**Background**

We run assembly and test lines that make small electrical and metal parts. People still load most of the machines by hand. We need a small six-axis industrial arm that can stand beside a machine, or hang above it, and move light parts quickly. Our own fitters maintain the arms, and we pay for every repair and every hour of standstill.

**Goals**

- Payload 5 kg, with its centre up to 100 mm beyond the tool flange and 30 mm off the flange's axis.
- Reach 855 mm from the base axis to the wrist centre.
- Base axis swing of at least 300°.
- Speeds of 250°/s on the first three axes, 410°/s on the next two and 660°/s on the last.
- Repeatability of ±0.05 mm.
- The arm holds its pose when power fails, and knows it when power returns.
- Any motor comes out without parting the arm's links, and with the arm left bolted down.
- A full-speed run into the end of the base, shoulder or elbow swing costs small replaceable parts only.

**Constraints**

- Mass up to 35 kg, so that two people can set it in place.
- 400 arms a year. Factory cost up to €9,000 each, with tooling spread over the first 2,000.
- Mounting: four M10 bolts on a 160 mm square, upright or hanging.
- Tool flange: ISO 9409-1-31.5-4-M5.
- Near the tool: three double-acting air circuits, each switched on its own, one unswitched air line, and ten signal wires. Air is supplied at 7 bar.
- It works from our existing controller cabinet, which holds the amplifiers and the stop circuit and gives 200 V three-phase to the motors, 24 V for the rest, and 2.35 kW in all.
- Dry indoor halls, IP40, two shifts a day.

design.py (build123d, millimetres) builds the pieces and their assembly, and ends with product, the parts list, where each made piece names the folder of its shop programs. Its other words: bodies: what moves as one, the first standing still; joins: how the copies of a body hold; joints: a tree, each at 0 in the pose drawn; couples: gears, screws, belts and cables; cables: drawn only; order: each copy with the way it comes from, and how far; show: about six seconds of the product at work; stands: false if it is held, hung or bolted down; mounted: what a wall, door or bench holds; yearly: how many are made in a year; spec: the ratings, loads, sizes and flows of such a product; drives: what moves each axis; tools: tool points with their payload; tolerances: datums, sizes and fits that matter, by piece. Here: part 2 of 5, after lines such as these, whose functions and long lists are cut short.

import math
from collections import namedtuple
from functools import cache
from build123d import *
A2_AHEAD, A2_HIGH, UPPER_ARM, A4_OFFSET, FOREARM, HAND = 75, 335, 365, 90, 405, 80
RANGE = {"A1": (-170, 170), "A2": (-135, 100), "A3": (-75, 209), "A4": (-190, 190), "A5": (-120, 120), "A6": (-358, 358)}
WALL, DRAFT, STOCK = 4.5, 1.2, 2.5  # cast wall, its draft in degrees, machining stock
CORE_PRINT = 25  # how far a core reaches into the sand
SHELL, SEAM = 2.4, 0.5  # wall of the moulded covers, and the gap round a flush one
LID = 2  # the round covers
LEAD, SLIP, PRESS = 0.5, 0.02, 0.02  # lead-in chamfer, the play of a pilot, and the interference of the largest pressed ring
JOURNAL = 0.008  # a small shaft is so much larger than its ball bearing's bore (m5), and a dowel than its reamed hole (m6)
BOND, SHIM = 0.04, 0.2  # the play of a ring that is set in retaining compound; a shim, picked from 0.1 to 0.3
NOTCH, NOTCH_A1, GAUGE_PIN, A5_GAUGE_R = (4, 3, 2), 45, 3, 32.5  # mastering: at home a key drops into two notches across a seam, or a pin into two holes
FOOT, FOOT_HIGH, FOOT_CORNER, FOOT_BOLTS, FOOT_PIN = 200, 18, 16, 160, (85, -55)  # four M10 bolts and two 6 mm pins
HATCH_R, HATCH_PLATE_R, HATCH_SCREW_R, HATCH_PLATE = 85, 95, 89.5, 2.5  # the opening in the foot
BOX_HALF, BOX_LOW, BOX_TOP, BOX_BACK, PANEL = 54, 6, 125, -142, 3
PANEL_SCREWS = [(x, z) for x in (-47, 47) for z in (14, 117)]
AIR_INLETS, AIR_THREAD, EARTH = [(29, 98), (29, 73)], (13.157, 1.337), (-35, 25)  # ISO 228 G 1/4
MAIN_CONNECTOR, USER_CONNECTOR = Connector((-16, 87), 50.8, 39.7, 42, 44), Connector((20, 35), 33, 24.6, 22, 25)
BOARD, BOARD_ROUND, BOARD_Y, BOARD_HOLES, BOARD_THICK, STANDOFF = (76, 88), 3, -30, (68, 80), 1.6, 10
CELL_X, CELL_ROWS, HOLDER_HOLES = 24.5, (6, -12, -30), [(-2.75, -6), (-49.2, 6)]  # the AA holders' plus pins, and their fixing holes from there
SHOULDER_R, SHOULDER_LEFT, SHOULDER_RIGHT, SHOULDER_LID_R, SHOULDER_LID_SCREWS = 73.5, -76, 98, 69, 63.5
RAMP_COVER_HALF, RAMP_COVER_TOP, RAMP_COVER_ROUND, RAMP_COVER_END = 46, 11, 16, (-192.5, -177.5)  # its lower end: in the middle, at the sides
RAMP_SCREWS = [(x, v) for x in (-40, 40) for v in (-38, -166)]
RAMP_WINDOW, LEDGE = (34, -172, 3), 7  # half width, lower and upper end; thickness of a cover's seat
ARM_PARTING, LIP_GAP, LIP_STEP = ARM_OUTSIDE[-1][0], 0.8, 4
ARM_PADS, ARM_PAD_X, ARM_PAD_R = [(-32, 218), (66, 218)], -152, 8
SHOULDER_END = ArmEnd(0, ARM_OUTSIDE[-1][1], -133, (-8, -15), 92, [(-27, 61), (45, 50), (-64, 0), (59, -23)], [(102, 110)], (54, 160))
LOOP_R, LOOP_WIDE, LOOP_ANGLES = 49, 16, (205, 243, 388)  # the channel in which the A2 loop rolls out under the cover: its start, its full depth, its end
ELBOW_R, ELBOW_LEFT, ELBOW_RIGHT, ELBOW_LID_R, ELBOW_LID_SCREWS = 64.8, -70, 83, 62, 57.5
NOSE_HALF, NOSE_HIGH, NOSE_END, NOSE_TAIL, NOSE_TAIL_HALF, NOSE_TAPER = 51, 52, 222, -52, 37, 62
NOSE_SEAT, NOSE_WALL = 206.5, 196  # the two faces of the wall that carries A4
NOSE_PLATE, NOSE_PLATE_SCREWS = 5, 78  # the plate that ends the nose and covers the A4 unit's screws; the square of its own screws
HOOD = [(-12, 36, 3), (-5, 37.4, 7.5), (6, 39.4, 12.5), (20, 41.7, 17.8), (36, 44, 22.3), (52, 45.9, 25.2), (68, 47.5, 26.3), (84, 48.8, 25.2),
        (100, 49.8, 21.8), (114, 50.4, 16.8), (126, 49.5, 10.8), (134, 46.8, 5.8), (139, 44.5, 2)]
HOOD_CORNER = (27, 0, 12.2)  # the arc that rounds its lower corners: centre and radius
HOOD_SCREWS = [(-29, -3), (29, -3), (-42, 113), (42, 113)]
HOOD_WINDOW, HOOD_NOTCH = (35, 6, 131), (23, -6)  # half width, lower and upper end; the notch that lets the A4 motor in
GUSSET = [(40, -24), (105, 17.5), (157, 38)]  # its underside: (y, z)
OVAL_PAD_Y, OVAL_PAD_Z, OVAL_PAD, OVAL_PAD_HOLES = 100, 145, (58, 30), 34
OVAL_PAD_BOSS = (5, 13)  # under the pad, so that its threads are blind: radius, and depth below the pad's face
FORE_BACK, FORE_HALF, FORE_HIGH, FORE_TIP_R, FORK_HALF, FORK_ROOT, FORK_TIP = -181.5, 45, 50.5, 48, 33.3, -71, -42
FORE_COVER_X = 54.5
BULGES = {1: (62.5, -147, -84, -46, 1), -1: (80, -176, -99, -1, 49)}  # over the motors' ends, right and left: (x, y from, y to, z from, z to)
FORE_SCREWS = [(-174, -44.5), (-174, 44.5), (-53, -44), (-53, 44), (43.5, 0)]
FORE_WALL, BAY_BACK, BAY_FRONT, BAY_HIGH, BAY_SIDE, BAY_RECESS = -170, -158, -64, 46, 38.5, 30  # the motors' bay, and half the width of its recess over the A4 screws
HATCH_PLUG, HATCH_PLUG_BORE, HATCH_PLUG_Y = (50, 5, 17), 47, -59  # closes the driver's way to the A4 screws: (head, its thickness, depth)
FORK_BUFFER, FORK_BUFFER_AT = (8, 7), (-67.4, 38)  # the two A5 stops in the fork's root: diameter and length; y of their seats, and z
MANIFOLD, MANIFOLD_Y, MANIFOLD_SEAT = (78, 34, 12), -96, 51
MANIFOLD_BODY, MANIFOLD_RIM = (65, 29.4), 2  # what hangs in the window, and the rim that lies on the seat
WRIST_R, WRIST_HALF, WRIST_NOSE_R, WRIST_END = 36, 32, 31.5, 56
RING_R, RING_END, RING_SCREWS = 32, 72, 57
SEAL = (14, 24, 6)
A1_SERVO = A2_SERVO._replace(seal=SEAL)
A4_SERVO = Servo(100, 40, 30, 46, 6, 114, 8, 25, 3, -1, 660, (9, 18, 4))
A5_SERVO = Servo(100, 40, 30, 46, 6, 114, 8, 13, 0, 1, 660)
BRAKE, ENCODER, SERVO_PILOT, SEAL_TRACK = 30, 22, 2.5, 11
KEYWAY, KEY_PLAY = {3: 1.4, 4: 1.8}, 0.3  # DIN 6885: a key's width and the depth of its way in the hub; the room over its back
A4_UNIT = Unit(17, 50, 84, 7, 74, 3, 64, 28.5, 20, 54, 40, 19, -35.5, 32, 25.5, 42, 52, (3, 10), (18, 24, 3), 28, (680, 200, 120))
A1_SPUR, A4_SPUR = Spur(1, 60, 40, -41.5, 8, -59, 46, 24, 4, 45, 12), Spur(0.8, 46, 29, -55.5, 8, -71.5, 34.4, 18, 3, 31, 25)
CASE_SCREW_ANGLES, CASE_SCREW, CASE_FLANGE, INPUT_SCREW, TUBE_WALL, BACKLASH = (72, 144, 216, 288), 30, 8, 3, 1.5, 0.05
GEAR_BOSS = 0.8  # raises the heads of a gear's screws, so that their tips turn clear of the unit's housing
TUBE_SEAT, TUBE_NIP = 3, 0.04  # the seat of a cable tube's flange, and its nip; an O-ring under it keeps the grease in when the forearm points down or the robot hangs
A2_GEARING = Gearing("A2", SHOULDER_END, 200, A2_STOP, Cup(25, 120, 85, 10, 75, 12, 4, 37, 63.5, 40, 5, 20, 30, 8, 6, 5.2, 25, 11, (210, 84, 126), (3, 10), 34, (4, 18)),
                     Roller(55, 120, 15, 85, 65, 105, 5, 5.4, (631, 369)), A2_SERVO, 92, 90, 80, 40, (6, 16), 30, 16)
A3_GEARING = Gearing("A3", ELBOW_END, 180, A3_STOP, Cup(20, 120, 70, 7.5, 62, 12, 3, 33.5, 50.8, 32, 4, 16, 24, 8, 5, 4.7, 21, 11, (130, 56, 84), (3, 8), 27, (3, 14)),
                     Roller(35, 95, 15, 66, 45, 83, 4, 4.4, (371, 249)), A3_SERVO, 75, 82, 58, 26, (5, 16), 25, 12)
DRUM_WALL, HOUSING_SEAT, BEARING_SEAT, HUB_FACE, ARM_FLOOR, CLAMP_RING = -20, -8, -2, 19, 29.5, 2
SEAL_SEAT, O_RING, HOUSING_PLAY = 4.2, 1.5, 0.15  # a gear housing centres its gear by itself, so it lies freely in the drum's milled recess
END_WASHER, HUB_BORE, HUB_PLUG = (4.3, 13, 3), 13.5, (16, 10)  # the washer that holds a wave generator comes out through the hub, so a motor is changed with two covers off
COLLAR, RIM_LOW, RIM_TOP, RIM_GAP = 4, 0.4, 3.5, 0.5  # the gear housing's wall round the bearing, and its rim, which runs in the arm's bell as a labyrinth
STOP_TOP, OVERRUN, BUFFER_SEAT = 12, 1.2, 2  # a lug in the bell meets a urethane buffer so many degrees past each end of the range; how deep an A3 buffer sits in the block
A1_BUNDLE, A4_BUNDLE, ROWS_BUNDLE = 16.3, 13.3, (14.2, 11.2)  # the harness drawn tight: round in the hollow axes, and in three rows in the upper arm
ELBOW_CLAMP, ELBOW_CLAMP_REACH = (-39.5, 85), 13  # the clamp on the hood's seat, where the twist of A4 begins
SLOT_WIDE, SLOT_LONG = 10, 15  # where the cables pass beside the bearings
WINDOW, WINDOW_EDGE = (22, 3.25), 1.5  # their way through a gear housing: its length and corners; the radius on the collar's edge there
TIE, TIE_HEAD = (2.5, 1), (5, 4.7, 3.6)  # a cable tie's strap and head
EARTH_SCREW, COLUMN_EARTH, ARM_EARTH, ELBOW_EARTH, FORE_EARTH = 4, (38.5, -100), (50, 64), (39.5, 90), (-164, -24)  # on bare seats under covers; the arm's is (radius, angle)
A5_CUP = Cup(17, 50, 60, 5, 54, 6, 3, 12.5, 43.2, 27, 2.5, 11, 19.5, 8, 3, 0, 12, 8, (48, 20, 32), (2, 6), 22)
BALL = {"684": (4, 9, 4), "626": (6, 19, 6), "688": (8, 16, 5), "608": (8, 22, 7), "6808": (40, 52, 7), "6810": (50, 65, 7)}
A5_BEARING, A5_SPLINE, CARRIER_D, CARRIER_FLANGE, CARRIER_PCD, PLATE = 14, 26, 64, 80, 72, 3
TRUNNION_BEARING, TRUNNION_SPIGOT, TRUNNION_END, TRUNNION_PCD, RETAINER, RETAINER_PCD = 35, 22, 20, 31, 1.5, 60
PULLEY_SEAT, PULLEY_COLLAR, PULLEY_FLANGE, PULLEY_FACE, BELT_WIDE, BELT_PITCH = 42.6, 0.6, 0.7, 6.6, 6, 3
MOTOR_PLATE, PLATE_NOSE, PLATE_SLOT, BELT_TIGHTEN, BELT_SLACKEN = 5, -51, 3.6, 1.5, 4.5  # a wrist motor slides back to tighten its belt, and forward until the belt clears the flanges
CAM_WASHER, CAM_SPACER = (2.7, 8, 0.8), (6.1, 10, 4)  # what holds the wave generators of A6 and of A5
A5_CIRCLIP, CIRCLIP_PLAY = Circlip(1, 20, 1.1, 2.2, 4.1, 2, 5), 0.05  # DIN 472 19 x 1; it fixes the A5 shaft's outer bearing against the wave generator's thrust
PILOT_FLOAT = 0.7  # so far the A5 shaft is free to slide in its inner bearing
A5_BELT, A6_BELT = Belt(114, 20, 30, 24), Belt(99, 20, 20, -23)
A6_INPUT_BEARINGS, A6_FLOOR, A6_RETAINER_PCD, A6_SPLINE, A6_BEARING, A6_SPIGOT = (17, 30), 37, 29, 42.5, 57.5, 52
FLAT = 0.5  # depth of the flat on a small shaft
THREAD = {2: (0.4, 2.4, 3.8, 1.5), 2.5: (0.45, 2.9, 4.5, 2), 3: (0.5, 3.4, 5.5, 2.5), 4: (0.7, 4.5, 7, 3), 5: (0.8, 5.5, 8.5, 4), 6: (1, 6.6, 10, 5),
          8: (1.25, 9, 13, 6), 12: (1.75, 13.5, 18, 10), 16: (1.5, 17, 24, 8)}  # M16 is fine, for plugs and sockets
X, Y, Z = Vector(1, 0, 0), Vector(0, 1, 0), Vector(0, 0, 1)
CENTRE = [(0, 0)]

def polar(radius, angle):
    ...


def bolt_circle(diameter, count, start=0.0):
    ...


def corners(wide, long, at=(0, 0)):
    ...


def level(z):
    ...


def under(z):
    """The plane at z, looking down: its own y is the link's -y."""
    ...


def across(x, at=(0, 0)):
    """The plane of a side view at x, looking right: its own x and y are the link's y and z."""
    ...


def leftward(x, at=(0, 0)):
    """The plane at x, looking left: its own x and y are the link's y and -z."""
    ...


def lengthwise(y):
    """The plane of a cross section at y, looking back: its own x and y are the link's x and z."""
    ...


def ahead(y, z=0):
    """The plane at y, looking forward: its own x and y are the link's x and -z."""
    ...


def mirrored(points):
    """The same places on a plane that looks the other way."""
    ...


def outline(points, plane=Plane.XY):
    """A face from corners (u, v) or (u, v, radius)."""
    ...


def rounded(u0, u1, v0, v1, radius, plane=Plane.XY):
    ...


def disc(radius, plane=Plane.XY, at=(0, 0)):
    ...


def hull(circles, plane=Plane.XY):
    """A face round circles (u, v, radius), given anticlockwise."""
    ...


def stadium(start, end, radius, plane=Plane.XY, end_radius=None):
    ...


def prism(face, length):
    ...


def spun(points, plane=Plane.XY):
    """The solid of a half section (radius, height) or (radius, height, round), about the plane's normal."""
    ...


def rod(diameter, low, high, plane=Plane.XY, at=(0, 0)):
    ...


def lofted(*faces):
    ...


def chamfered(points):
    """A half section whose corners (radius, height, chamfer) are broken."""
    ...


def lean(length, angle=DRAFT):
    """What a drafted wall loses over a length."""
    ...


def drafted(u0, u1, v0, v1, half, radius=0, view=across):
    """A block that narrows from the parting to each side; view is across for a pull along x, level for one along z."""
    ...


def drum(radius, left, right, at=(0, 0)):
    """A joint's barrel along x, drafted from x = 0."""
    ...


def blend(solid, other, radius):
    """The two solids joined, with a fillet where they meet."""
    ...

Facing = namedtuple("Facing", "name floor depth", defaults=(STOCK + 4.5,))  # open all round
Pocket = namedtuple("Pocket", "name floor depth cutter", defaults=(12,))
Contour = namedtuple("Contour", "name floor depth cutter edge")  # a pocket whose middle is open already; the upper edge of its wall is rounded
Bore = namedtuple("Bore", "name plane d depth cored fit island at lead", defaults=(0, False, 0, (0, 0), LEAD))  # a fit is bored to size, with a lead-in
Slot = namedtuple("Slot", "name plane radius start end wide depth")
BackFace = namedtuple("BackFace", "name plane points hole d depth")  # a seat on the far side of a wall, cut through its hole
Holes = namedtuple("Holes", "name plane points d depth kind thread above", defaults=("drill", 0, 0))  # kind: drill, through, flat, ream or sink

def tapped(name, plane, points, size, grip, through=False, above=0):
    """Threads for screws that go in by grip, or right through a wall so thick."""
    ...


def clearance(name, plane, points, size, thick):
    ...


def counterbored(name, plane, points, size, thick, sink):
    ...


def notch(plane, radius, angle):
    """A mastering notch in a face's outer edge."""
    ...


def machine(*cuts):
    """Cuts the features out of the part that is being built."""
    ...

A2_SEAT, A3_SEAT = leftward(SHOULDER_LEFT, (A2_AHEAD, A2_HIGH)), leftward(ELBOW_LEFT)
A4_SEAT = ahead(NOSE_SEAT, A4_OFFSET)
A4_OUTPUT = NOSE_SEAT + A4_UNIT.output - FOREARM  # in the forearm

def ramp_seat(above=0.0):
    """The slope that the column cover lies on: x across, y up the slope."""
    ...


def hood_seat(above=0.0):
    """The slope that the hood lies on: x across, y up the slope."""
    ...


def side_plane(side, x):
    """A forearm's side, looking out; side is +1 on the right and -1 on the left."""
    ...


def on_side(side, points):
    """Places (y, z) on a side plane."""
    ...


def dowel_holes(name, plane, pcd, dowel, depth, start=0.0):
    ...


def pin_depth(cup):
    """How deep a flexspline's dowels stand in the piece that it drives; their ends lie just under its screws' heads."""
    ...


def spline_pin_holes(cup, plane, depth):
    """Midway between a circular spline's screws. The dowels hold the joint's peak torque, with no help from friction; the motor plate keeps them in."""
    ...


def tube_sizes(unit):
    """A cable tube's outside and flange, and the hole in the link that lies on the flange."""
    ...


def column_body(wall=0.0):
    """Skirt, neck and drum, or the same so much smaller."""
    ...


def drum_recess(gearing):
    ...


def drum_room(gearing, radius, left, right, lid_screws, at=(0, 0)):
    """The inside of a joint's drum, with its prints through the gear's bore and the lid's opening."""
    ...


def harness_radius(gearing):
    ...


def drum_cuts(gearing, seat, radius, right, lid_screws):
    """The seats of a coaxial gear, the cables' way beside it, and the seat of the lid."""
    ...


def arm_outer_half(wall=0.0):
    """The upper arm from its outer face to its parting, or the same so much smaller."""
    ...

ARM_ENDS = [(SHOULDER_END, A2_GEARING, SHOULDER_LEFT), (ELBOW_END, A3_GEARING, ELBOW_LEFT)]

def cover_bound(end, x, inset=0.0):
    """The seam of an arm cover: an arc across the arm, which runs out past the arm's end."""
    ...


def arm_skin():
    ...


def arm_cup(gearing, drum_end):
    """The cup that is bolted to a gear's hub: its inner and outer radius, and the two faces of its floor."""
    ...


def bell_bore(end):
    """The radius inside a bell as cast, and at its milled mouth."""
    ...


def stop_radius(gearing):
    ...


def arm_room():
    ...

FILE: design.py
def arm_end_cuts(index):
    end, gearing, drum_end = ARM_ENDS[index]
    name, (inner, outer, face, floor), (start, deep, last) = gearing.axis, arm_cup(gearing, drum_end), LOOP_ANGLES
    lip, hub, seat = across(drum_end - LIP_GAP, (0, end.z)), across(face, (0, end.z)), leftward(end.seat, (0, end.z))
    loop = [Slot("Channel for the loop", seat, LOOP_R, -last, -deep, LOOP_WIDE, floor - end.seat),
            Slot("Way under the web", seat, LOOP_R, -deep, -start, LOOP_WIDE, LEDGE + ROWS_BUNDLE[1]),
            tapped("Earth screw", seat, mirrored([polar(*ARM_EARTH)]), EARTH_SCREW, LEDGE)]
    return [
        Bore(f"{name} lip", lip.offset(STOCK + 1), 2 * end.bell + 2, STOCK + 1, 2 * end.bell - 18),
        Bore(f"Step round the {name} lip", lip, 2 * end.bell + 15, LIP_STEP, island=2 * end.bell - 2.4),
        Bore(f"Labyrinth at {name}", lip, 2 * bell_bore(end)[1], RIM_TOP, gearing.bearing.od),
        Bore(f"Seat on the {name} hub", hub.offset(STOCK + 1), 2 * outer + 4, STOCK + 1, gearing.pilot - 2 * STOCK),
        Bore(f"Pilot on the {name} hub", hub, gearing.pilot, face - floor + 1, gearing.pilot - 2 * STOCK, True),
        notch(lip, end.bell - 1.2, 0),
        clearance(f"{name} hub screws", hub, bolt_circle(gearing.bearing.inner_pcd, 8), gearing.bearing.screw, face - floor + STOCK + 1),
        dowel_holes(f"{name} hub dowels", hub, gearing.bearing.inner_pcd, gearing.dowel, face - floor + 0.5, -22.5),
        Pocket(f"Seat of the {name} cover", cover_bound(end, end.seat), 21, 20),
        Bore(f"Cup at {name}", seat, 2 * inner, floor - end.seat, gearing.pilot - 2 * STOCK),
        *loop * (end is SHOULDER_END),
        *[Slot("Window for the cables", seat, outer + 9, -b, -a, 12, LEDGE + 4) for a, b in end.windows],
        clearance("Eyes for the cable tie", seat, [polar(end.tie[0] + way * (ROWS_BUNDLE[0] + TIE[1]) / 2, -end.tie[1]) for way in (1, -1)], 3, LEDGE + 4),
        tapped("Cover screws", leftward(end.seat), mirrored(end.screws), 4, 7.5),
    ]


def arm_pad_cuts():
    pads = leftward(ARM_PAD_X)
    return [*[Bore("Pad", pads.offset(STOCK + 1), 2 * ARM_PAD_R + 8, STOCK + 1, at=at) for at in mirrored(ARM_PADS)], tapped("Pads", pads, mirrored(ARM_PADS), 5, 7)]


@cache
def make_upper_arm():
    with BuildPart() as arm:
        add(arm_skin())
        add(arm_room(), mode=Mode.SUBTRACT)
        machine(*arm_end_cuts(0), *arm_end_cuts(1), *arm_pad_cuts())
    return arm.part


# ---------------------------------------------------------------- elbow housing


NOSE_FACE = NOSE_END - NOSE_PLATE
OVAL_PAD_THREADS = [(side * OVAL_PAD_HOLES / 2, OVAL_PAD_Y) for side in (1, -1)]


def nose_outline(foot, wall=0.0):
    """The corners of the nose from the front, square with bevelled shoulders; foot: its lowest corners on the right."""
    top, low, wide = A4_OFFSET + NOSE_HIGH - wall, A4_OFFSET - NOSE_HIGH, NOSE_HALF - wall
    half = [*foot, (wide, low + 7, 12 - wall), (wide, top - 12 + wall / 2, 5), (wide - 7 + wall / 2, top - 0.5, 3), (0, top + 0.5)]
    return half + [(-p[0], *p[1:]) for p in half[::-1] if p[0]]


def nose_block(wall=0.0):
    """The nose from the front and from above, with its tapered tail."""
    tail = [(NOSE_TAIL_HALF - 5.5 - wall, NOSE_TAIL - 40), (NOSE_HALF - wall + 1, NOSE_TAPER + 8), (70, NOSE_TAPER + 8), (70, NOSE_TAIL - 40)]
    with BuildPart() as nose:
        add(prism(outline(nose_outline([(14 - wall, -90)], wall), lengthwise(NOSE_END + 10)), NOSE_END + 100))
        add([prism(outline([(side * x, y) for x, y in tail], level(-100)), 250) for side in (1, -1)], mode=Mode.SUBTRACT)
    return nose.solid()


def nose_side_view(end, seat, wall=0.0):
    """The nose from the side, drafted: its gusset, its end, and the slope for the hood."""
    views = []
    for x in (-64, 0, 64):
        d = lean(x)
        gusset = [Vector(x, y - wall / 2, z + d - 0.5 + wall * (1.2 - k / 10)) for k, (y, z) in enumerate(GUSSET)]
        slope = [hood_seat(seat - d).from_local_coords((x, v)) for v in (170, HOOD[0][0] - 2 + d + 2 * wall)]
        around = [gusset[-1], Vector(x, end - d, gusset[-1].Z), Vector(x, end - d, slope[0].Z), *slope, Vector(x, -30, 0), gusset[0]]
        views.append(Wire([Edge.make_three_point_arc(*gusset), *(Edge.make_line(p, q) for p, q in zip(around, around[1:]))]))
    return Solid.make_loft(views, ruled=True)


def hood_corners(inset=0.0):
    """What rounds the two lower corners of the hood and of its seat."""
    x, v, radius = HOOD_CORNER
    with BuildPart() as cutter:
        with BuildSketch(hood_seat(-15)):
            add(rounded(-2 * x, 2 * x, v - 2 * radius, v, 0))
            add(stadium((-x, v), (x, v), radius - inset), mode=Mode.SUBTRACT)
        extrude(amount=30)
    return cutter.part


@cache
def elbow_skin():
    flared = blend(nose_block(), rod(2 * ELBOW_R - 3.2, -66, 66, across(0)), 8)
    wide, long = OVAL_PAD
    ends = [(side * (wide - long) / 2, OVAL_PAD_Y) for side in (1, -1)]
    with BuildPart() as skin:
        add(flared)
        add(nose_side_view(NOSE_FACE + STOCK + 1.4, STOCK + 1.4), mode=Mode.INTERSECT)
        add(hood_corners(-0.5), mode=Mode.SUBTRACT)
        add(drum(ELBOW_R, ELBOW_LEFT - STOCK, ELBOW_RIGHT + STOCK))
        add(lofted(stadium(*ends, long / 2 + 1.5, level(OVAL_PAD_Z - 6)), stadium(*ends, long / 2 - 0.5, level(OVAL_PAD_Z + STOCK + 1))))
        add(drafted(-FOOT, FOREARM, -FOOT, OVAL_PAD_Z + STOCK + 0.5, FOOT), mode=Mode.INTERSECT)
    return skin.solid()

@cache
def elbow_room():
    (half, low, top), (notch, start) = HOOD_WINDOW, HOOD_NOTCH
    bore, recess = A4_UNIT.body / 2 - STOCK, A4_UNIT.flange / 2 - STOCK
    window = [(notch, start, 4), (notch, low, 3), (half, low, 4), (half, top, 8)]
    boss, deep = OVAL_PAD_BOSS
    with BuildPart() as room:
        add(nose_block(WALL))
        add(nose_side_view(NOSE_WALL, -LEDGE + 1, WALL), mode=Mode.INTERSECT)
        add(lofted(stadium(*OVAL_PAD_THREADS, boss, level(OVAL_PAD_Z - deep)), stadium(*OVAL_PAD_THREADS, boss + lean(deep, 30), level(OVAL_PAD_Z))), mode=Mode.SUBTRACT)
        add(drum_room(A3_GEARING, ELBOW_R, ELBOW_LEFT, ELBOW_RIGHT, ELBOW_LID_SCREWS))
        add(spun([(0, NOSE_WALL - NOSE_SEAT - 5), (bore, NOSE_WALL - NOSE_SEAT - 5), (bore, STOCK), (recess, STOCK), (recess, 16 + CORE_PRINT), (0, 16 + CORE_PRINT)], A4_SEAT))
        add(prism(outline(window + [(-x, v, r) for x, v, r in window[::-1]], hood_seat(-LEDGE - 4)), LEDGE + 4 + CORE_PRINT))
    return room.solid()


def elbow_cuts():
    end, wall = ahead(NOSE_FACE, A4_OFFSET), NOSE_SEAT - NOSE_WALL
    wide, long = OVAL_PAD
    return [
        Bore("End of the drum", A3_SEAT.offset(STOCK + 1), 2 * ELBOW_R + 2, STOCK + 1, A3_GEARING.bearing.od - 2 * STOCK),
        *drum_cuts(A3_GEARING, A3_SEAT, ELBOW_R, ELBOW_RIGHT, ELBOW_LID_SCREWS),
        Facing("End of the nose", rounded(-NOSE_HALF - 2, NOSE_HALF + 2, -NOSE_HIGH - 2, NOSE_HIGH + 2, 0, end)),
        Bore("Seat of the A4 unit", end, A4_UNIT.flange + 1, NOSE_FACE - NOSE_SEAT, A4_UNIT.body - 2 * STOCK),
        Bore("Pilot of the A4 unit", A4_SEAT, A4_UNIT.body, wall + 2, A4_UNIT.body - 2 * STOCK, True),
        tapped("A4 unit screws", A4_SEAT, bolt_circle(A4_UNIT.pcd, 12), A4_UNIT.screw, 7),
        tapped("Nose plate screws", end, corners(NOSE_PLATE_SCREWS, NOSE_PLATE_SCREWS), 3, 5),
        notch(end, NOSE_HIGH, 90),
        Facing("Oval pad", rounded(-wide / 2 - 2, wide / 2 + 2, OVAL_PAD_Y - long / 2 - 2, OVAL_PAD_Y + long / 2 + 2, 0, level(OVAL_PAD_Z))),
        tapped("Oval pad", level(OVAL_PAD_Z), OVAL_PAD_THREADS, 4, 8),
        Facing("Seat of the hood", rounded(-NOSE_HALF - 2, NOSE_HALF + 2, HOOD[0][0] - 4, HOOD[-1][0] + 12, 0, hood_seat())),
        tapped("Hood screws", hood_seat(), HOOD_SCREWS, 4, LEDGE, through=True),
        tapped("Earth screw and harness clamp", hood_seat(), [ELBOW_EARTH, ELBOW_CLAMP], EARTH_SCREW, LEDGE, through=True),
    ]


@cache
def make_elbow_housing():
    with BuildPart() as housing:
        add(elbow_skin())
        add(elbow_room(), mode=Mode.SUBTRACT)
        machine(*elbow_cuts())
    return housing.part


# ---------------------------------------------------------------- forearm and wrist


def fore_outline(x, inset=0.0, back=0.0, back_round=3):
    """The forearm's side view at x."""
    high, tip, rear = FORE_HIGH - inset, FORE_TIP_R - inset, FORE_BACK + back
    with BuildSketch() as side:
        with BuildLine():
            Polyline(polar(tip, 87.4), (-55, high), (rear, high), (rear, -high), (-55, -high), polar(tip, -87.4))
            ThreePointArc(polar(tip, 87.4), (tip, 0), polar(tip, -87.4))
        make_face()
        if back_round:
            fillet(side.vertices().group_by(Axis.X)[0], back_round)
    return across(x) * side.face()


@cache
def forearm_skin():
    wide, top = FORE_HALF + STOCK + 0.5, FORE_HIGH + 2
    gap = [rounded(-FORK_HALF - lean(z), FORK_HALF + lean(z), FORK_ROOT - 1 if z else FORK_TIP, 70, 5, level(z)) for z in (-top, 0, top)]
    with BuildPart() as skin:
        add(prism(fore_outline(-wide - 1, back=-6, back_round=0), 2 * wide + 2))
        long, across_pad = MANIFOLD[0] / 2 + 1, MANIFOLD[1] / 2 + 1
        add(lofted(*[rounded(-long - d, long + d, MANIFOLD_Y - across_pad - d, MANIFOLD_Y + across_pad + d, 4 + d, level(z)) for z, d in ((FORE_HIGH - 1, 0.6), (MANIFOLD_SEAT + 2, 0))]))
        add(drafted(-wide, wide, FORE_BACK - STOCK - 0.5, 70, top + 5, view=level), mode=Mode.INTERSECT)
        add(lofted(*gap), mode=Mode.SUBTRACT)
    return skin.solid()


FORK_BUFFERS = [(0, side * FORK_BUFFER_AT[1]) for side in (1, -1)]
TRUNNION_FACE = TRUNNION_BEARING + BALL["6808"][2] + SHIM


@cache
def forearm_room():
    hole, hatch = tube_sizes(A4_UNIT)[2] / 2 - STOCK, HATCH_PLUG_BORE / 2
    front = [(BAY_FRONT - 10, BAY_HIGH, 5), (BAY_FRONT, BAY_HIGH - 18, 5)]
    with BuildPart() as room:
        add(prism(outline([(BAY_BACK, -BAY_HIGH, 6), *mirrored(front), *front[::-1], (BAY_BACK, BAY_HIGH, 6)], across(-FORE_HALF - CORE_PRINT)), 2 * (FORE_HALF + CORE_PRINT)))
        add(prism(rounded(-BAY_RECESS, BAY_RECESS, -BAY_HIGH + 1, BAY_HIGH - 1, 8, ahead(FORE_WALL + 2)), 20))
        add(rod(2 * hole, FORE_BACK - CORE_PRINT, BAY_BACK, ahead(0)))
        add(rod(2 * hatch, BAY_FRONT - 5, FORK_TIP + CORE_PRINT, ahead(0)))
        add([rod(FORK_BUFFER[0] + 6, FORK_BUFFER_AT[0] - 4, FORK_TIP, ahead(0), spot) for spot in FORK_BUFFERS], mode=Mode.SUBTRACT)
    return room.solid()


def belt_centre(belt):
    """Where a wrist motor lies, (y, z), for its belt's length."""
    small, large = (n * BELT_PITCH / (2 * math.pi) for n in (belt.driver, belt.driven))
    runs = belt.teeth * BELT_PITCH - math.pi * (small + large)
    apart = (runs + math.sqrt(runs**2 - 8 * (large - small) ** 2)) / 4
    return -math.sqrt(apart**2 - belt.motor_z**2), belt.motor_z


def motor_plate_screws(belt):
    """Two behind the motor, and one between the belt's runs."""
    y, z = belt_centre(belt)
    return [(BAY_BACK - 5, z - 14), (BAY_BACK - 5, z + 12 if z > 0 else z + 14), (BAY_FRONT + 5.5, round(z * (BAY_FRONT + 5.5) / y))]


def forearm_cuts():
    _, flange, hole = tube_sizes(A4_UNIT)
    back, output, seat = lengthwise(FORE_BACK), lengthwise(A4_OUTPUT), level(MANIFOLD_SEAT)
    (wide, long, _), (u, v) = MANIFOLD, (side / 2 + 0.3 for side in MANIFOLD_BODY)
    cuts = [
        Facing("Rear face", rounded(-FORE_HALF - 5, FORE_HALF + 5, -FORE_HIGH - 2, FORE_HIGH + 2, 0, back)),
        Bore("Pilot on the A4 output", back, A4_UNIT.output_d, A4_OUTPUT - FORE_BACK, hole - 2 * STOCK, True),
        Bore("Seat of the cable tube", output, flange + 0.2, TUBE_SEAT, hole - 2 * STOCK),
        Bore("Way for the cables", output, hole, FORE_WALL + 3 - A4_OUTPUT, hole - 2 * STOCK),
        clearance("Forearm screws", output, bolt_circle(A4_UNIT.output_pcd, 12, 15), A4_UNIT.screw, FORE_WALL + 3 - A4_OUTPUT),
        dowel_holes("Dowels", output, A4_UNIT.output_pcd, A4_UNIT.dowel, FORE_WALL + 3 - A4_OUTPUT),
        notch(back, FORE_HIGH, 270),
        BackFace("Seat of the forearm screws", lengthwise(FORE_WALL), CENTRE, hole, A4_UNIT.output_pcd + 7, 4),
        Bore("Seat of the plug", ahead(FORK_TIP + 1), HATCH_PLUG[0] + 2, FORK_TIP + 1 - HATCH_PLUG_Y, HATCH_PLUG_BORE),
        Holes("Seats of the A5 buffers", ahead(FORK_BUFFER_AT[0] + FORK_BUFFER[1]), FORK_BUFFERS, *FORK_BUFFER, "flat"),
        Facing("Seat of the manifold", rounded(-wide / 2 - 3, wide / 2 + 3, MANIFOLD_Y - long / 2 - 3, MANIFOLD_Y + long / 2 + 3, 0, seat)),
        Pocket("Window for the manifold", rounded(-u, u, MANIFOLD_Y - v, MANIFOLD_Y + v, 3.3, level(BAY_HIGH - 1)), 7, 6),
        tapped("Manifold screws", seat, corners(wide - 6.5, long - 7, (0, MANIFOLD_Y)), 3, MANIFOLD_SEAT - BAY_HIGH, through=True),
    ]
    for side, belt in ((1, A5_BELT), (-1, A6_BELT)):
        face, floor = side_plane(side, FORE_HALF), side_plane(side, BAY_SIDE)
        cheek = floor if side > 0 else side_plane(side, TRUNNION_FACE)
        bay = [(FORE_WALL - 0.5, -BAY_HIGH, 6.5), (-66, -BAY_HIGH, 6.5), (PLATE_NOSE + BELT_SLACKEN + 0.5, -27, 6.5)]
        cuts += [
            Facing("Seat of the cover", rounded(FORE_BACK - 2, FORE_TIP_R + 2, -FORE_HIGH - 2, FORE_HIGH + 2, 0, face)),
            Pocket("Seat of the motor plate", outline(bay + mirrored(bay)[::-1], floor), FORE_HALF - BAY_SIDE + 0.2),
            Pocket("Room for the belt", stadium((-50, 0), (0, 0), 30, cheek, CARRIER_FLANGE / 2 + 0.3), FORE_HALF - abs(cheek.origin.X) + 0.2, 20),
            tapped("Motor plate screws", floor, on_side(side, motor_plate_screws(belt)), 3, 6),
            tapped("Cover screws", face, FORE_SCREWS, 3, 6),
        ]
        od = BALL["6808"][1]
        if side > 0:  # both seats of A5 are bored in line from this side
            cuts += [Bore("Seat of the A5 carrier", cheek, CARRIER_D, BAY_SIDE - FORK_HALF + 1, fit=True),
                     Bore("Seat of the trunnion bearing", across(-FORK_HALF), od + BOND, TRUNNION_FACE - FORK_HALF + 1, fit=True, lead=0),
                     tapped("Carrier screws", cheek, bolt_circle(CARRIER_PCD, 8, 22.5), 3, BAY_SIDE - FORK_HALF, through=True),
                     tapped("Earth screw", floor, [FORE_EARTH], EARTH_SCREW, BAY_SIDE - BAY_RECESS, through=True)]
        else:
            cuts += [Bore("Lead-in for the trunnion bearing", cheek, od + 0.4, SHIM + LEAD, od),
                     Holes("Mastering pin", cheek, [(A5_GAUGE_R, 0)], GAUGE_PIN, TRUNNION_FACE - FORK_HALF + 0.5, "ream"),
                     tapped("Retainer screws", cheek, bolt_circle(RETAINER_PCD, 4, 45), 3, 4.5)]
    return cuts


@cache
def make_forearm():
    with BuildPart() as forearm:
        add(forearm_skin())
        add(forearm_room(), mode=Mode.SUBTRACT)
        machine(*forearm_cuts())
    return forearm.part


@cache
def wrist_skin():
    wide = WRIST_HALF + STOCK + 1
    with BuildPart() as skin:
        add(blend(rod(2 * WRIST_R, -wide - 8, wide + 8, across(0)), rod(2 * WRIST_NOSE_R, 0, WRIST_END + 8, ahead(0)), 3))
        add(drafted(-wide, wide, -WRIST_END, WRIST_END + STOCK + 1, WRIST_R + 2, view=level), mode=Mode.INTERSECT)
    return skin.solid()


@cache
def wrist_rooms():
    """Cored out: the nose with the trunnion's side, and the gear's side."""
    nose = spun([(0, 0), (7, 0), (7, A6_FLOOR + STOCK), (A6_SPIGOT / 2 - STOCK, A6_FLOOR + STOCK), (A6_SPIGOT / 2 - STOCK, WRIST_END + CORE_PRINT), (0, WRIST_END + CORE_PRINT)], ahead(0))
    side = rod(TRUNNION_SPIGOT - 2 * STOCK, 3 + STOCK, WRIST_HALF + CORE_PRINT, leftward(0))
    return [nose.fuse(side).solid(), rod(BALL["6810"][1] - 4 - 2 * STOCK, A5_SPLINE - 3, WRIST_HALF + CORE_PRINT, across(0))]


A5_BOSS = A5_SPLINE + A5_CUP.wide - A5_CUP.length
A5_PILOT = A5_BOSS + 2


def wrist_cuts():
    right, left, nose = across(WRIST_HALF), leftward(-WRIST_HALF), ahead(WRIST_END)
    boss, (_, od, _) = A5_BOSS, BALL["6810"]
    edge, (_, small, _) = WRIST_R + 2, BALL["608"]
    return [
        Facing("Right face", rounded(-edge, WRIST_END, -edge, edge, 0, right)),
        Bore("Top of the pilot", right, od - 4, WRIST_HALF - A5_PILOT),
        Bore("Seat of the flexspline", across(A5_PILOT), od - 4, A5_PILOT - boss, island=A5_CUP.bore - SLIP),
        Bore("Room for the carrier", across(boss), od - 4, boss - A5_BEARING + 1, island=A5_CUP.boss),
        Bore("Seat of the A5 bearing", right, od + BOND, WRIST_HALF - A5_BEARING, od - 4, True, A5_CUP.boss),
        Bore("Seat of the A5 pilot bearing", across(A5_PILOT), BALL["684"][1] - PRESS / 2, BALL["684"][2], fit=True),
        Holes("Relief under its inner ring", across(A5_PILOT - BALL["684"][2]), CENTRE, BALL["684"][1] - 2, 0.5, "flat", above=BALL["684"][2]),
        dowel_holes("Flexspline dowels", across(boss), A5_CUP.pin_pcd, A5_CUP.pin, pin_depth(A5_CUP) + 0.3),
        tapped("Flexspline screws", across(boss), bolt_circle(A5_CUP.boss_pcd, A5_CUP.boss_screws, 22.5), A5_CUP.boss_screw, 5.5),
        Facing("Left face", rounded(-edge, WRIST_END, -edge, edge, 0, left)),
        Bore("Seat of the trunnion", left, TRUNNION_SPIGOT, WRIST_HALF - 3, fit=True),
        tapped("Trunnion screws", left, bolt_circle(TRUNNION_PCD, 4, 45), 3, 6.5),
        Holes("Mastering pin", left, [(A5_GAUGE_R, 0)], GAUGE_PIN, 6, "ream"),
        Facing("End of the nose", rounded(-edge, edge, -edge, edge, 0, nose)),
        Bore("Seat of the A6 gear", nose, A6_SPIGOT, WRIST_END - A6_FLOOR, fit=True),
        Bore("Room for the mitre gears", ahead(A6_FLOOR), small - 2, A6_FLOOR),
        Bore("Seat of the A6 input bearings", ahead(A6_FLOOR), small, A6_FLOOR - A6_INPUT_BEARINGS[0], small - 2, True),
        tapped("Retainer screws", ahead(A6_FLOOR), bolt_circle(A6_RETAINER_PCD, 2, 90), 2.5, 4.5),
        tapped("A6 housing screws", nose, bolt_circle(RING_SCREWS, 8, 22.5), 3, 6.5),
    ]


@cache
def make_wrist_body():
    with BuildPart() as wrist:
        add(wrist_skin())
        add(wrist_rooms(), mode=Mode.SUBTRACT)
        machine(*wrist_cuts())
    return wrist.part


# ---------------------------------------------------------------- moulded covers: an outside with its screw wells, and a hollow round the bosses

Cover = namedtuple("Cover", "outside hollow")  # with the rim on z = 0
WELL_FLOOR = 3  # under a cover screw's head


def shelled(seat, body, room, screws, size, ways=None):
    """ways: for each screw, the direction in which its well is open to the side."""
    wells, bosses, high = [], [], 40
    for at, way in zip(screws, ways or [None] * len(screws)):

        def shape(radius, z):
            plane, radius = seat.offset(z), radius + lean(z, 1.5)
            return disc(radius, plane, at) if way is None else stadium(at, [a + b for a, b in zip(at, polar(15, way))], radius, plane)

        radius = THREAD[size][2] / 2 + 0.5
        wells += [lofted(shape(radius, WELL_FLOOR), shape(radius, high)), rod(THREAD[size][1], -1, WELL_FLOOR + 1, seat, at)]
        bosses.append(lofted(shape(radius + 2, 0), shape(radius + 2, high)))
    return Cover(seat.to_local_coords(body.cut(*wells).solid()), seat.to_local_coords(room.cut(*bosses).solid()))


def make_cover(cover):
    with BuildPart() as shell:
        add(cover.outside)
        add(cover.hollow, mode=Mode.SUBTRACT)
    return shell.part


def ramp_cover_outline(inset, above):
    half, (middle, sides) = RAMP_COVER_HALF - inset, RAMP_COVER_END
    with BuildSketch() as shape:
        with BuildLine():
            Polyline((half, sides + inset), (half, RAMP_COVER_TOP - inset), (-half, RAMP_COVER_TOP - inset), (-half, sides + inset))
            ThreePointArc((-half, sides + inset), (0, middle + inset * 1.2), (half, sides + inset))
        make_face()
        fillet(shape.vertices().group_by(Axis.Y)[-1], RAMP_COVER_ROUND - inset)
    return ramp_seat(above) * shape.face()


@cache
def column_cover():
    body, room = (column_body(wall).intersect(lofted(ramp_cover_outline(SEAM + wall, 0), ramp_cover_outline(SEAM + wall + lean(20), 20))).solid() for wall in (0, SHELL))
    return shelled(ramp_seat(), body, room, RAMP_SCREWS, 3, (180, 180, 0, 0))


@cache
def arm_cover(index):
    end = ARM_ENDS[index][0]
    body, room = (arm_outer_half(wall).intersect(lofted(cover_bound(end, end.seat, SEAM + wall), cover_bound(end, end.seat - 25, SEAM + wall + lean(25)))).solid()
                  for wall in (0, SHELL))
    if end is SHOULDER_END:  # a round rib guides the harness's loop
        guide = LOOP_R + LOOP_WIDE / 2
        room = room.cut(spun([(guide, 2), (guide + 1.1, 2), (guide + 1.4, 18), (guide - 0.3, 18)], leftward(end.seat))).solid()
    return shelled(leftward(end.seat), body, room, mirrored(end.screws), 4)


def hood_body(wall=0.0):
    """The hood's outside, or the room inside it."""
    sections = []
    for along, half, high in HOOD[:-1] if wall else HOOD:
        half, high = half - wall, high - wall * (1 + abs(along - 68) ** 2 / 40000)
        right = [Vector(half, along, 0), Vector(half - 0.075 * high, along, 0.4 * high), Vector(half - 0.33 * high, along, 0.98 * high)]
        left = [Vector(-p.X, p.Y, p.Z) for p in right]
        sections.append(Wire([Edge.make_line(left[0], right[0]), Edge.make_three_point_arc(*right), Edge.make_three_point_arc(right[2], (0, along, high), left[2]),
                              Edge.make_three_point_arc(*left[::-1])]))
    return hood_seat() * Solid.make_loft(sections)


@cache
def hood():
    low, top = HOOD[0][0] + 4, HOOD[-2][0] - 2
    room = hood_body(SHELL).intersect(lofted(rounded(-60, 60, low, top, 0, hood_seat(-1)), rounded(-60, 60, low + 1, top - 1, 0, hood_seat(30)))).solid()
    return shelled(hood_seat(), hood_body().cut(hood_corners()).solid(), room.cut(hood_corners(2 * SHELL)).solid(), HOOD_SCREWS, 4, (None, None, 180, 0))


def fore_cover_body(side, wall=0.0):
    """A forearm cover's outside, or the room inside it."""
    levels = [(FORE_HALF, wall, 0), (FORE_HALF + 2.5, 0.3 + wall * 1.1, 0.3), (FORE_COVER_X - wall, 6 + wall * 0.5, 3)]
    shell = lofted(*[fore_outline(side * x, inset, wall + back) for x, inset, back in levels])
    top, y0, y1, z0, z1 = BULGES[side]
    bulge = lofted(*[outline([(y0 + d, z0 + d, 12 - d), (y1 - d, z0 + d, 21 - d), (y1 - d, z1 - d, 21 - d), (y0 + d, z1 - d, 12 - d)], across(side * x))
                     for x, d in ((FORE_HALF + 2, wall), (top - wall, wall + lean(top - FORE_HALF, 2)))])
    return shell.fuse(bulge.fillet(4.5 - wall, bulge.faces().sort_by(Axis.X)[-(side > 0)].edges())).solid()


@cache
def forearm_cover(side):
    return shelled(side_plane(side, FORE_HALF), fore_cover_body(side), fore_cover_body(side, SHELL), FORE_SCREWS, 3, (225, 135, 270, 90, 0))


def make_column_cover():
    return make_cover(column_cover())


def make_shoulder_cover():
    return make_cover(arm_cover(0))


def make_elbow_cover():
    return make_cover(arm_cover(1))


def make_hood():
    return make_cover(hood())


def make_right_forearm_cover():
    return make_cover(forearm_cover(1))


def make_left_forearm_cover():
    return make_cover(forearm_cover(-1))


# ---------------------------------------------------------------- sheet


def make_lid(radius, screw_r):
    with BuildPart() as lid:
        with BuildSketch():
            Circle(radius)
            with PolarLocations(screw_r, 6, 30):
                Circle(THREAD[3][1] / 2, mode=Mode.SUBTRACT)
        extrude(amount=LID)
    return lid.part


def make_shoulder_lid():
    return make_lid(SHOULDER_LID_R, SHOULDER_LID_SCREWS)


def make_elbow_lid():
    return make_lid(ELBOW_LID_R, ELBOW_LID_SCREWS)


def nose_plate_sinks():
    return Holes("Countersinks", level(NOSE_PLATE), corners(NOSE_PLATE_SCREWS, NOSE_PLATE_SCREWS), 2.24 * 3, 0, "sink")  # for ISO 10642


def make_nose_plate():
    """Seen from the front, with the nose's top toward -y; its notch lets the mastering key reach the casting's."""
    low, (wide, long, _) = A4_OFFSET - NOSE_HIGH, NOTCH
    with BuildPart() as plate:
        with BuildSketch():
            add(outline([(x, A4_OFFSET - z, *corner) for x, z, *corner in nose_outline([(0, low - 0.5), (NOSE_HALF - 1.8, low + 0.5, 1)])]))
            Circle(A4_UNIT.body / 2 + 0.5, mode=Mode.SUBTRACT)
            add(stadium((0, NOSE_HIGH - long + wide / 2), (0, NOSE_HIGH + wide), wide / 2 + 0.5), mode=Mode.SUBTRACT)
            with Locations(*nose_plate_sinks().points):
                Circle(THREAD[3][1] / 2, mode=Mode.SUBTRACT)
        extrude(amount=NOSE_PLATE)
        machine(nose_plate_sinks())
    return plate.part


BOARD_POSTS = corners(*BOARD_HOLES, (0, BOARD_Y))
BOTTOM_SCREWS = bolt_circle(2 * HATCH_SCREW_R, 6)


def bottom_plate_sinks():
    return Holes("Countersinks", under(0), BOTTOM_SCREWS + mirrored(BOARD_POSTS), 2.24 * 3, 0, "sink")  # for ISO 10642


def make_bottom_plate():
    with BuildPart() as plate:
        with BuildSketch():
            Circle(HATCH_PLATE_R)
            with Locations(*BOTTOM_SCREWS, *BOARD_POSTS):
                Circle(THREAD[3][1] / 2, mode=Mode.SUBTRACT)
        extrude(amount=HATCH_PLATE)
        machine(bottom_plate_sinks())
    return plate.part


def connector_screws(connector):
    return corners(connector.holes, connector.holes, connector.at)


def connector_plate_threads():
    return tapped("Socket screws", level(PANEL), connector_screws(MAIN_CONNECTOR) + connector_screws(USER_CONNECTOR), 3, PANEL, through=True)


def make_connector_plate():
    with BuildPart() as plate:
        with BuildSketch():
            with Locations((0, (BOX_LOW + BOX_TOP) / 2)):
                RectangleRounded(2 * BOX_HALF, BOX_TOP - BOX_LOW, 6)
            for spots, diameter in ((PANEL_SCREWS, THREAD[4][1]), (AIR_INLETS, 14.4), ([EARTH], THREAD[5][1]), ([MAIN_CONNECTOR.at], MAIN_CONNECTOR.shell + 0.6),
                                    ([USER_CONNECTOR.at], USER_CONNECTOR.shell + 0.6)):
                with Locations(*spots):
                    Circle(diameter / 2, mode=Mode.SUBTRACT)
        extrude(amount=PANEL)
        machine(connector_plate_threads())
    return plate.part


def motor_plate_threads(side, belt):
    return tapped("Motor screws", level(MOTOR_PLATE), [(u + belt_centre(belt)[0], v + side * belt.motor_z) for u, v in bolt_circle(A5_SERVO.pcd, 4, 45)], 4, MOTOR_PLATE,
                  through=True)


def make_motor_plate(side, belt):
    """Carries a wrist motor and leads its heat into the casting; its slots tighten the belt. Seen from outside, with the motor toward the plate's own +y on both sides."""
    y, z = on_side(side, [belt_centre(belt)])[0]
    with BuildPart() as plate:
        with BuildSketch():
            add(outline([(FORE_WALL + 1, 1, 3), (PLATE_NOSE, 1, 3), (PLATE_NOSE, 24, 3), (PLATE_NOSE - 21, BAY_HIGH - 1, 3), (FORE_WALL + 1, BAY_HIGH - 1, 6.5)]))
            with Locations((y, z)):
                Circle(A5_SERVO.pilot / 2 + 0.1, mode=Mode.SUBTRACT)
            for u, v in on_side(side, motor_plate_screws(belt)):  # the two rear slots are open
                add(stadium((u - BELT_SLACKEN - 5 * (u < BAY_BACK), v), (u + BELT_TIGHTEN, v), PLATE_SLOT / 2), mode=Mode.SUBTRACT)
        extrude(amount=MOTOR_PLATE)
        machine(motor_plate_threads(side, belt))
    return plate.part


def make_a5_motor_plate():
    return make_motor_plate(1, A5_BELT)


def make_a6_motor_plate():
    return make_motor_plate(-1, A6_BELT)

def make_clamp_ring(gearing):
    """Spreads the load of the screws' heads on the upper arm, and covers the dowels."""
    middle, outside = gearing.bearing.inner_pcd / 2, arm_cup(gearing, 0)[0] - 0.25
    with BuildPart() as plate:
        with BuildSketch():
            Circle(outside)
            Circle(2 * middle - outside - 2, mode=Mode.SUBTRACT)
            with PolarLocations(middle, 8):
                Circle(THREAD[gearing.bearing.screw][1] / 2, mode=Mode.SUBTRACT)
        extrude(amount=CLAMP_RING)
    return plate.part


def make_a2_clamp_ring():
    return make_clamp_ring(A2_GEARING)


def make_a3_clamp_ring():
    return make_clamp_ring(A3_GEARING)


def make_trunnion_retainer():
    with BuildPart() as plate:
        with BuildSketch():
            RectangleRounded(RETAINER_PCD - 3, RETAINER_PCD - 3, 10)
            Circle(BALL["6808"][1] / 2 - 2.5, mode=Mode.SUBTRACT)
            with PolarLocations(RETAINER_PCD / 2, 4, 45):
                Circle(THREAD[3][1] / 2, mode=Mode.SUBTRACT)
        extrude(amount=RETAINER)
    return plate.part


def make_input_retainer():
    with BuildPart() as plate:
        with BuildSketch():
            add(hull([(0, -A6_RETAINER_PCD / 2, 4), (3, 0, 9), (0, A6_RETAINER_PCD / 2, 4), (-3, 0, 9)]))
            Circle(BALL["608"][1] / 2 - 3.5, mode=Mode.SUBTRACT)
            with PolarLocations(A6_RETAINER_PCD / 2, 2, 90):
                Circle(THREAD[2.5][1] / 2, mode=Mode.SUBTRACT)
        extrude(amount=RETAINER)
    return plate.part


def make_encoder_board():
    with BuildPart() as board:
        with BuildSketch():
            RectangleRounded(*BOARD, BOARD_ROUND)
            with Locations(*corners(*BOARD_HOLES)):
                Circle(1.6, mode=Mode.SUBTRACT)
            with Locations([(CELL_X, y) for y in CELL_ROWS]), Locations(*HOLDER_HOLES):
                Circle(1.3, mode=Mode.SUBTRACT)
        extrude(amount=BOARD_THICK)
    return board.part


# ---------------------------------------------------------------- turned pieces: a half section (radius, height, chamfer), and what is milled after

Turned = namedtuple("Turned", "section cuts", defaults=((),))
EDGE = 0.3  # the chamfer on small pieces


def make_turned(piece):
    with BuildPart() as part:
        with BuildSketch(Plane.XZ):
            add(outline(chamfered(piece.section)))
        revolve(axis=Axis.Z)
        machine(*piece.cuts)
    return part.part


def spline_seat(gearing):
    """The height of the circular spline's face that looks toward the cup."""
    cup = gearing.cup
    return BEARING_SEAT - (cup.length - cup.proud - cup.wide)


def motor_seat(gearing):
    return BEARING_SEAT - gearing.cup.length - SEAL_TRACK


def o_ring_bore(cup):
    return round(cup.pitch_d + 0.4)


def stop_track(gearing):
    """The radius on which the arm's lug runs, and the angles of the buffers at its two ends."""
    stop, radius, (low, high) = gearing.stop, stop_radius(gearing), RANGE[gearing.axis]
    half = (high - low) / 2 + OVERRUN + stop.lug + stop.lean + math.degrees(math.asin(stop.buffer / 2 / radius - math.sin(math.radians(stop.lean))))
    return radius, 180 - gearing.slot - half, 180 - gearing.slot + half


def collar_cuts(gearing):
    """The harness's window, and the collar's ends beside it, which are rounded in plan and along their upper edge."""
    stop, (radius, *ends), (long, corner), high, flank = gearing.stop, stop_track(gearing), WINDOW, STOP_TOP - RIM_TOP, 12
    middle, toward = harness_radius(gearing) - 0.25, Rot(0, 0, -gearing.slot)
    inner, outer = middle - SLOT_WIDE / 2, middle + SLOT_WIDE / 2
    if stop.set_back:
        tip = math.degrees((long / 2 + stop.set_back) / radius)
        side = [(*tuple(Vector(radius + way * flank, abs(way) * flank).rotate(Axis.Z, tip))[:2], corner if way else 4) for way in (1, 0, -1)]
        lands = []
    else:
        side = [(outer, long / 2, corner), (inner + 1.5, long / 2, 2), (inner + 1.5 - flank, long / 2 + flank, corner)]
        lands = [Rot(0, 0, angle) * Pos(radius, way * (stop.buffer / 2 - BUFFER_SEAT - 4)) * rounded(-flank, flank, -4, 4, corner, level(RIM_TOP))
                 for angle, way in zip(ends, (-1, 1))]
    return [Pocket("Window for the harness", toward * rounded(inner, outer, -long / 2, long / 2, corner, level(HOUSING_SEAT - 0.5)), STOP_TOP - HOUSING_SEAT + 0.5, 6),
            *[Pocket("Lands beside the buffer", land, high, 6) for land in lands],
            Contour("Ends of the collar", toward * outline(side + mirrored(side)[::-1], level(RIM_TOP)), high, 6, WINDOW_EDGE)]


def gear_housing(gearing):
    """Centres the circular spline and the bearing on each other. What is left of its collar beside the lug's track backs the two buffers: at A3 as one block."""
    cup, bearing, seat, track = gearing.cup, gearing.bearing, spline_seat(gearing), stop_track(gearing)
    inside, relief, flange, body = cup.pitch_d / 2 + 1.25, bearing.pitch / 2 + 3.5, (drum_recess(gearing) - HOUSING_PLAY) / 2, gearing.housing / 2
    rim, collar = bell_bore(gearing.end)[1] - RIM_GAP, bearing.od / 2 + 0.7
    return Turned(
        [(inside, seat), (cup.od / 2, seat), (cup.od / 2, seat - 3.5, LEAD), (body, seat - 3.5, LEAD), (body, HOUSING_SEAT), (flange, HOUSING_SEAT, LEAD),
         (flange, RIM_LOW), (rim, RIM_LOW, EDGE), (rim, RIM_TOP, EDGE), (collar + gearing.stop.collar, RIM_TOP), (collar + gearing.stop.collar, STOP_TOP, LEAD),
         (collar, STOP_TOP, LEAD), (collar, RIM_TOP), (bearing.od / 2, RIM_TOP - 1), (bearing.od / 2, BEARING_SEAT), (relief, BEARING_SEAT),
         (relief, BEARING_SEAT - 0.8), (inside, BEARING_SEAT - 0.8, LEAD)],
        [Slot("Track of the stop lug", level(STOP_TOP), *track, gearing.stop.buffer, STOP_TOP - RIM_TOP),
         *collar_cuts(gearing),
         clearance("Bearing screws", level(BEARING_SEAT), bolt_circle(bearing.outer_pcd, 8, 22.5), bearing.screw, BEARING_SEAT - HOUSING_SEAT),
         tapped("Circular spline screws", under(seat), bolt_circle(cup.pcd, cup.screws), cup.screw, 2.1 * cup.screw),
         spline_pin_holes(cup, under(seat), cup.spline_pin[1] / 2)])


def drum_motor_plate(gearing):
    cup, servo, back = gearing.cup, gearing.servo, motor_seat(gearing)
    face, outside, step = spline_seat(gearing) - cup.wide, gearing.plate / 2, o_ring_bore(cup) / 2 + O_RING + 0.2
    seal, hollow, squeezed = back + SEAL_SEAT, cup.pitch_d / 2 - 4, 0.8 * O_RING
    return Turned(
        [(SEAL[0] / 2 + 2, back + 3), (servo.pilot / 2, back + 3), (servo.pilot / 2, back, LEAD), (outside, back, LEAD), (outside, face + 3, LEAD),
         (cup.od / 2, face + 3, LEAD), (cup.od / 2, face), (step, face), (step, face - squeezed), (hollow, face - squeezed), (hollow, seal + SEAL[2]),
         (SEAL[1] / 2, seal + SEAL[2], LEAD), (SEAL[1] / 2, seal), (SEAL[0] / 2 + 2, seal)],
        [*counterbored("Circular spline screws", under(back), bolt_circle(cup.pcd, cup.screws), cup.screw, face - back, cup.screw + 0.5),
         tapped("Motor screws", under(back), bolt_circle(servo.pcd, 4, 45), 4, 8)])


HUB_TOP = HUB_FACE + 4


def output_hub(gearing):
    cup, bearing, flange = gearing.cup, gearing.bearing, BEARING_SEAT + gearing.bearing.wide
    nose, body, pilot = (cup.bore - SLIP) / 2, (bearing.bore - SLIP) / 2, (gearing.pilot - SLIP) / 2
    return Turned(
        [(HUB_BORE / 2, BEARING_SEAT - 3), (nose, BEARING_SEAT - 3, LEAD), (nose, BEARING_SEAT), (body, BEARING_SEAT, LEAD), (body, flange), (gearing.hub / 2, flange, LEAD),
         (gearing.hub / 2, HUB_FACE, LEAD), (pilot, HUB_FACE), (pilot, HUB_TOP, LEAD), (HUB_BORE / 2, HUB_TOP)],
        [clearance("Arm screws", level(HUB_FACE), bolt_circle(bearing.inner_pcd, 8), bearing.screw, HUB_FACE - flange),
         dowel_holes("Arm dowels", level(HUB_FACE), bearing.inner_pcd, gearing.dowel, HUB_FACE - flange + 0.5, 22.5),
         dowel_holes("Flexspline dowels", under(BEARING_SEAT), cup.pin_pcd, cup.pin, pin_depth(cup) + 0.3),
         tapped("Plug", level(HUB_TOP), CENTRE, *HUB_PLUG),
         tapped("Flexspline screws", under(BEARING_SEAT), bolt_circle(cup.boss_pcd, cup.boss_screws, 22.5), cup.boss_screw, gearing.boss_screw - cup.boss_thick)])


def cable_tube(unit, spur):
    """The link nips the flange, and closes the rebate in which an O-ring seals it on the unit's output."""
    (outside, flange, _), squeezed = tube_sizes(unit), unit.output + 0.8 * O_RING
    inside, top, low = outside / 2 - TUBE_WALL, unit.output + TUBE_SEAT + TUBE_NIP, spur.motor - 2
    rim = [(unit.tube_o_ring / 2, unit.output), (unit.tube_o_ring / 2, squeezed), (flange / 2, squeezed)]
    return Turned([(inside, low), (outside / 2, low, LEAD), (outside / 2, unit.output), *rim, (flange / 2, top, LEAD), (inside, top, 1)])


def involute_wheel(module, teeth):
    """The outline of a spur gear, 20 degrees, with a tooth on +x."""
    pitch, pressure = module * teeth / 2, math.radians(20)
    base, tip, root = pitch * math.cos(pressure), pitch + module, pitch - 1.25 * module

    def half(radius):
        at = math.acos(base / max(radius, base))
        return math.degrees((math.pi * module - BACKLASH) / (4 * pitch) + math.tan(pressure) - pressure - math.tan(at) + at)

    edges, step = [], 360 / teeth
    for k in range(teeth):
        rise, fall = ([polar(r, k * step + way * half(r)) for r in (root, pitch, tip)] for way in (-1, 1))
        edges += [Edge.make_three_point_arc(*rise), Edge.make_three_point_arc(rise[2], polar(tip, k * step), fall[2]), Edge.make_three_point_arc(*fall[::-1]),
                  Edge.make_three_point_arc(fall[0], polar(root, (k + 0.5) * step), polar(root, (k + 1) * step - half(root)))]
    return Face(Wire(edges))


def make_toothed(blank, module, teeth, low, high):
    with BuildPart() as gear:
        add(make_turned(blank))
        with BuildSketch(level(low)):
            Circle(module * (teeth / 2 + 2))
            add(involute_wheel(module, teeth), mode=Mode.SUBTRACT)
        extrude(amount=high - low, mode=Mode.SUBTRACT)
    return gear.part


def gear_screw_seat(spur):
    return spur.low - GEAR_BOSS


def spur_gear(unit, spur):
    end, tip, top, seat = unit.input_end, spur.module * (spur.teeth / 2 + 1), spur.low + spur.wide, gear_screw_seat(spur)
    return Turned(
        [(unit.bore / 2, seat, EDGE), (spur.hub / 2, seat, EDGE), (spur.hub / 2, spur.low), (tip, spur.low), (tip, top), (spur.hub / 2, top),
         (spur.hub / 2, end + 2, EDGE), (unit.input_d / 2, end + 2, EDGE), (unit.input_d / 2, end), (unit.bore / 2, end)],
        [clearance("Gear screws", under(seat), bolt_circle(unit.input_pcd, 6), INPUT_SCREW, end - seat)])


def pinion_teeth(spur):
    """From and to, over the motor's face."""
    return spur.low - spur.motor - 0.5, spur.low - spur.motor + spur.wide + 0.5


def set_screw_plane(radius, z):
    return Plane((radius, 0, z), Y, X)


def keyway(shaft, key, play=0.0, plane=Plane.XY):
    """On +x; less the play, it is the key."""
    return rounded(0, shaft / 2 + KEYWAY[key] - play, -key / 2, key / 2, 0, plane)


def pinion(servo, spur):
    (low, high), tip, hub = pinion_teeth(spur), spur.module * (spur.pinion / 2 + 1), spur.pinion_hub / 2
    return Turned(
        [(servo.shaft / 2, low - 6, EDGE), (hub, low - 6, EDGE), (hub, low), (tip, low), (tip, high), (servo.shaft / 2, high, EDGE)],
        [tapped("Set screw", set_screw_plane(hub, low - 3), CENTRE, spur.set_screw, hub - servo.shaft / 2 + 0.3, through=True)])


def make_spur_gear(unit, spur):
    return make_toothed(spur_gear(unit, spur), spur.module, spur.teeth, spur.low, spur.low + spur.wide)


def make_pinion(servo, spur):
    with BuildPart() as gear:
        add(make_toothed(pinion(servo, spur), spur.module, spur.pinion, *pinion_teeth(spur)))
        extrude(keyway(servo.shaft, servo.key), servo.shaft_length + 1, mode=Mode.SUBTRACT)
    return gear.part


def make_a1_pinion():
    return make_pinion(A1_SERVO, A1_SPUR)


def make_a4_pinion():
    return make_pinion(A4_SERVO, A4_SPUR)


def a5_carrier():
    bore, _, wide = BALL["6810"]
    nose, body, inside, shoulder = (bore - SLIP / 2) / 2, (CARRIER_D - SLIP) / 2, A5_CUP.pitch_d / 2 + 1.4, A5_BEARING + wide
    top = BAY_SIDE + PLATE
    return Turned(
        [(inside, A5_BEARING), (nose, A5_BEARING, LEAD), (nose, shoulder), (nose + 1.8, shoulder), (nose + 1.8, shoulder + 0.6), (body, shoulder + 0.6, LEAD),
         (body, BAY_SIDE), (CARRIER_FLANGE / 2, BAY_SIDE), (CARRIER_FLANGE / 2, top, LEAD), (A5_CUP.od / 2, top, LEAD), (A5_CUP.od / 2, A5_SPLINE), (inside, A5_SPLINE)],
        [clearance("Carrier screws", level(top), bolt_circle(CARRIER_PCD, 8, 22.5), 3, PLATE),
         tapped("Circular spline screws", level(A5_SPLINE), bolt_circle(A5_CUP.pcd, A5_CUP.screws), 3, A5_SPLINE - shoulder, through=True)])


A5_CAP_FACE = A5_SPLINE + A5_CUP.wide
A5_SHAFT_BEARING, A5_PILOT_BEARING = A5_CAP_FACE + CAM_SPACER[2], A5_PILOT - BALL["684"][2]  # they carry the wave generator between them
A5_GROOVE = A5_SHAFT_BEARING - CIRCLIP_PLAY - A5_CIRCLIP.thick
PULLEY_END = PULLEY_SEAT + PULLEY_COLLAR + 2 * PULLEY_FLANGE + PULLEY_FACE
PULLEY_MIDDLE = PULLEY_END - PULLEY_FLANGE - PULLEY_FACE / 2


def a5_cap():
    """The bearing's outer ring lies in it (H7), between the lip and a circlip."""
    _, od, wide = BALL["626"]
    flange, relief, seat, lip = (A5_CUP.od - SLIP) / 2, A5_CUP.pitch_d / 2 + 1, (od + SLIP) / 2, A5_SHAFT_BEARING + wide
    return Turned(
        [(od / 2 - 1.5, lip), (seat, lip), (seat, A5_CAP_FACE + 0.6, EDGE), (relief, A5_CAP_FACE + 0.6), (relief, A5_CAP_FACE), (flange, A5_CAP_FACE, LEAD),
         (flange, A5_CAP_FACE + PLATE, LEAD), (od / 2 + 4, A5_CAP_FACE + PLATE), (od / 2 + 4, PULLEY_SEAT, LEAD), (od / 2 - 1.5, PULLEY_SEAT, EDGE)],
        [clearance("Cap screws", under(A5_CAP_FACE), bolt_circle(A5_CUP.pcd, A5_CUP.screws), 3, PLATE)])


def shaft_flat(diameter, low, high):
    """A flat on +x, for a D-shaped bore."""
    return Pocket("Flat", rounded(-8, 8, low, high, 0, across(diameter / 2 - FLAT)), FLAT + 0.2, 4)


CAM_GAP = 0.2  # a shaft ends so far inside its wave generator, so that this is clamped


def a5_shaft():
    bore, end, shoulder, step = BALL["626"][0], A5_PILOT_BEARING + CAM_GAP, A5_PILOT + PILOT_FLOAT, A5_CAP_FACE - CAM_GAP
    pilot, seat, journal, slip = (BALL["684"][0] - JOURNAL) / 2, (A5_CUP.shaft - SLIP) / 2, (bore + JOURNAL) / 2, (bore - SLIP) / 2
    return Turned(
        [(0, end), (pilot, end, EDGE), (pilot, shoulder), (2.7, shoulder), (2.7, A5_SPLINE - 1.5), (5, A5_SPLINE - 1.5), (5, A5_SPLINE), (seat, A5_SPLINE),
         (seat, step - 2 * FLAT), (journal, step), (journal, PULLEY_SEAT - LEAD), (slip, PULLEY_SEAT), (slip, PULLEY_END, EDGE), (0, PULLEY_END)],
        [shaft_flat(A5_CUP.shaft, A5_SPLINE, A5_CAP_FACE), shaft_flat(bore, PULLEY_SEAT + 1, PULLEY_END + 1)])


CROSS_BEARINGS = (TRUNNION_END, PULLEY_SEAT - BALL["688"][2])
TRUNNION_SINK, MITRE_TIP = 5, 8.5  # the trunnion screws' counterbores; where a mitre gear's shaft ends
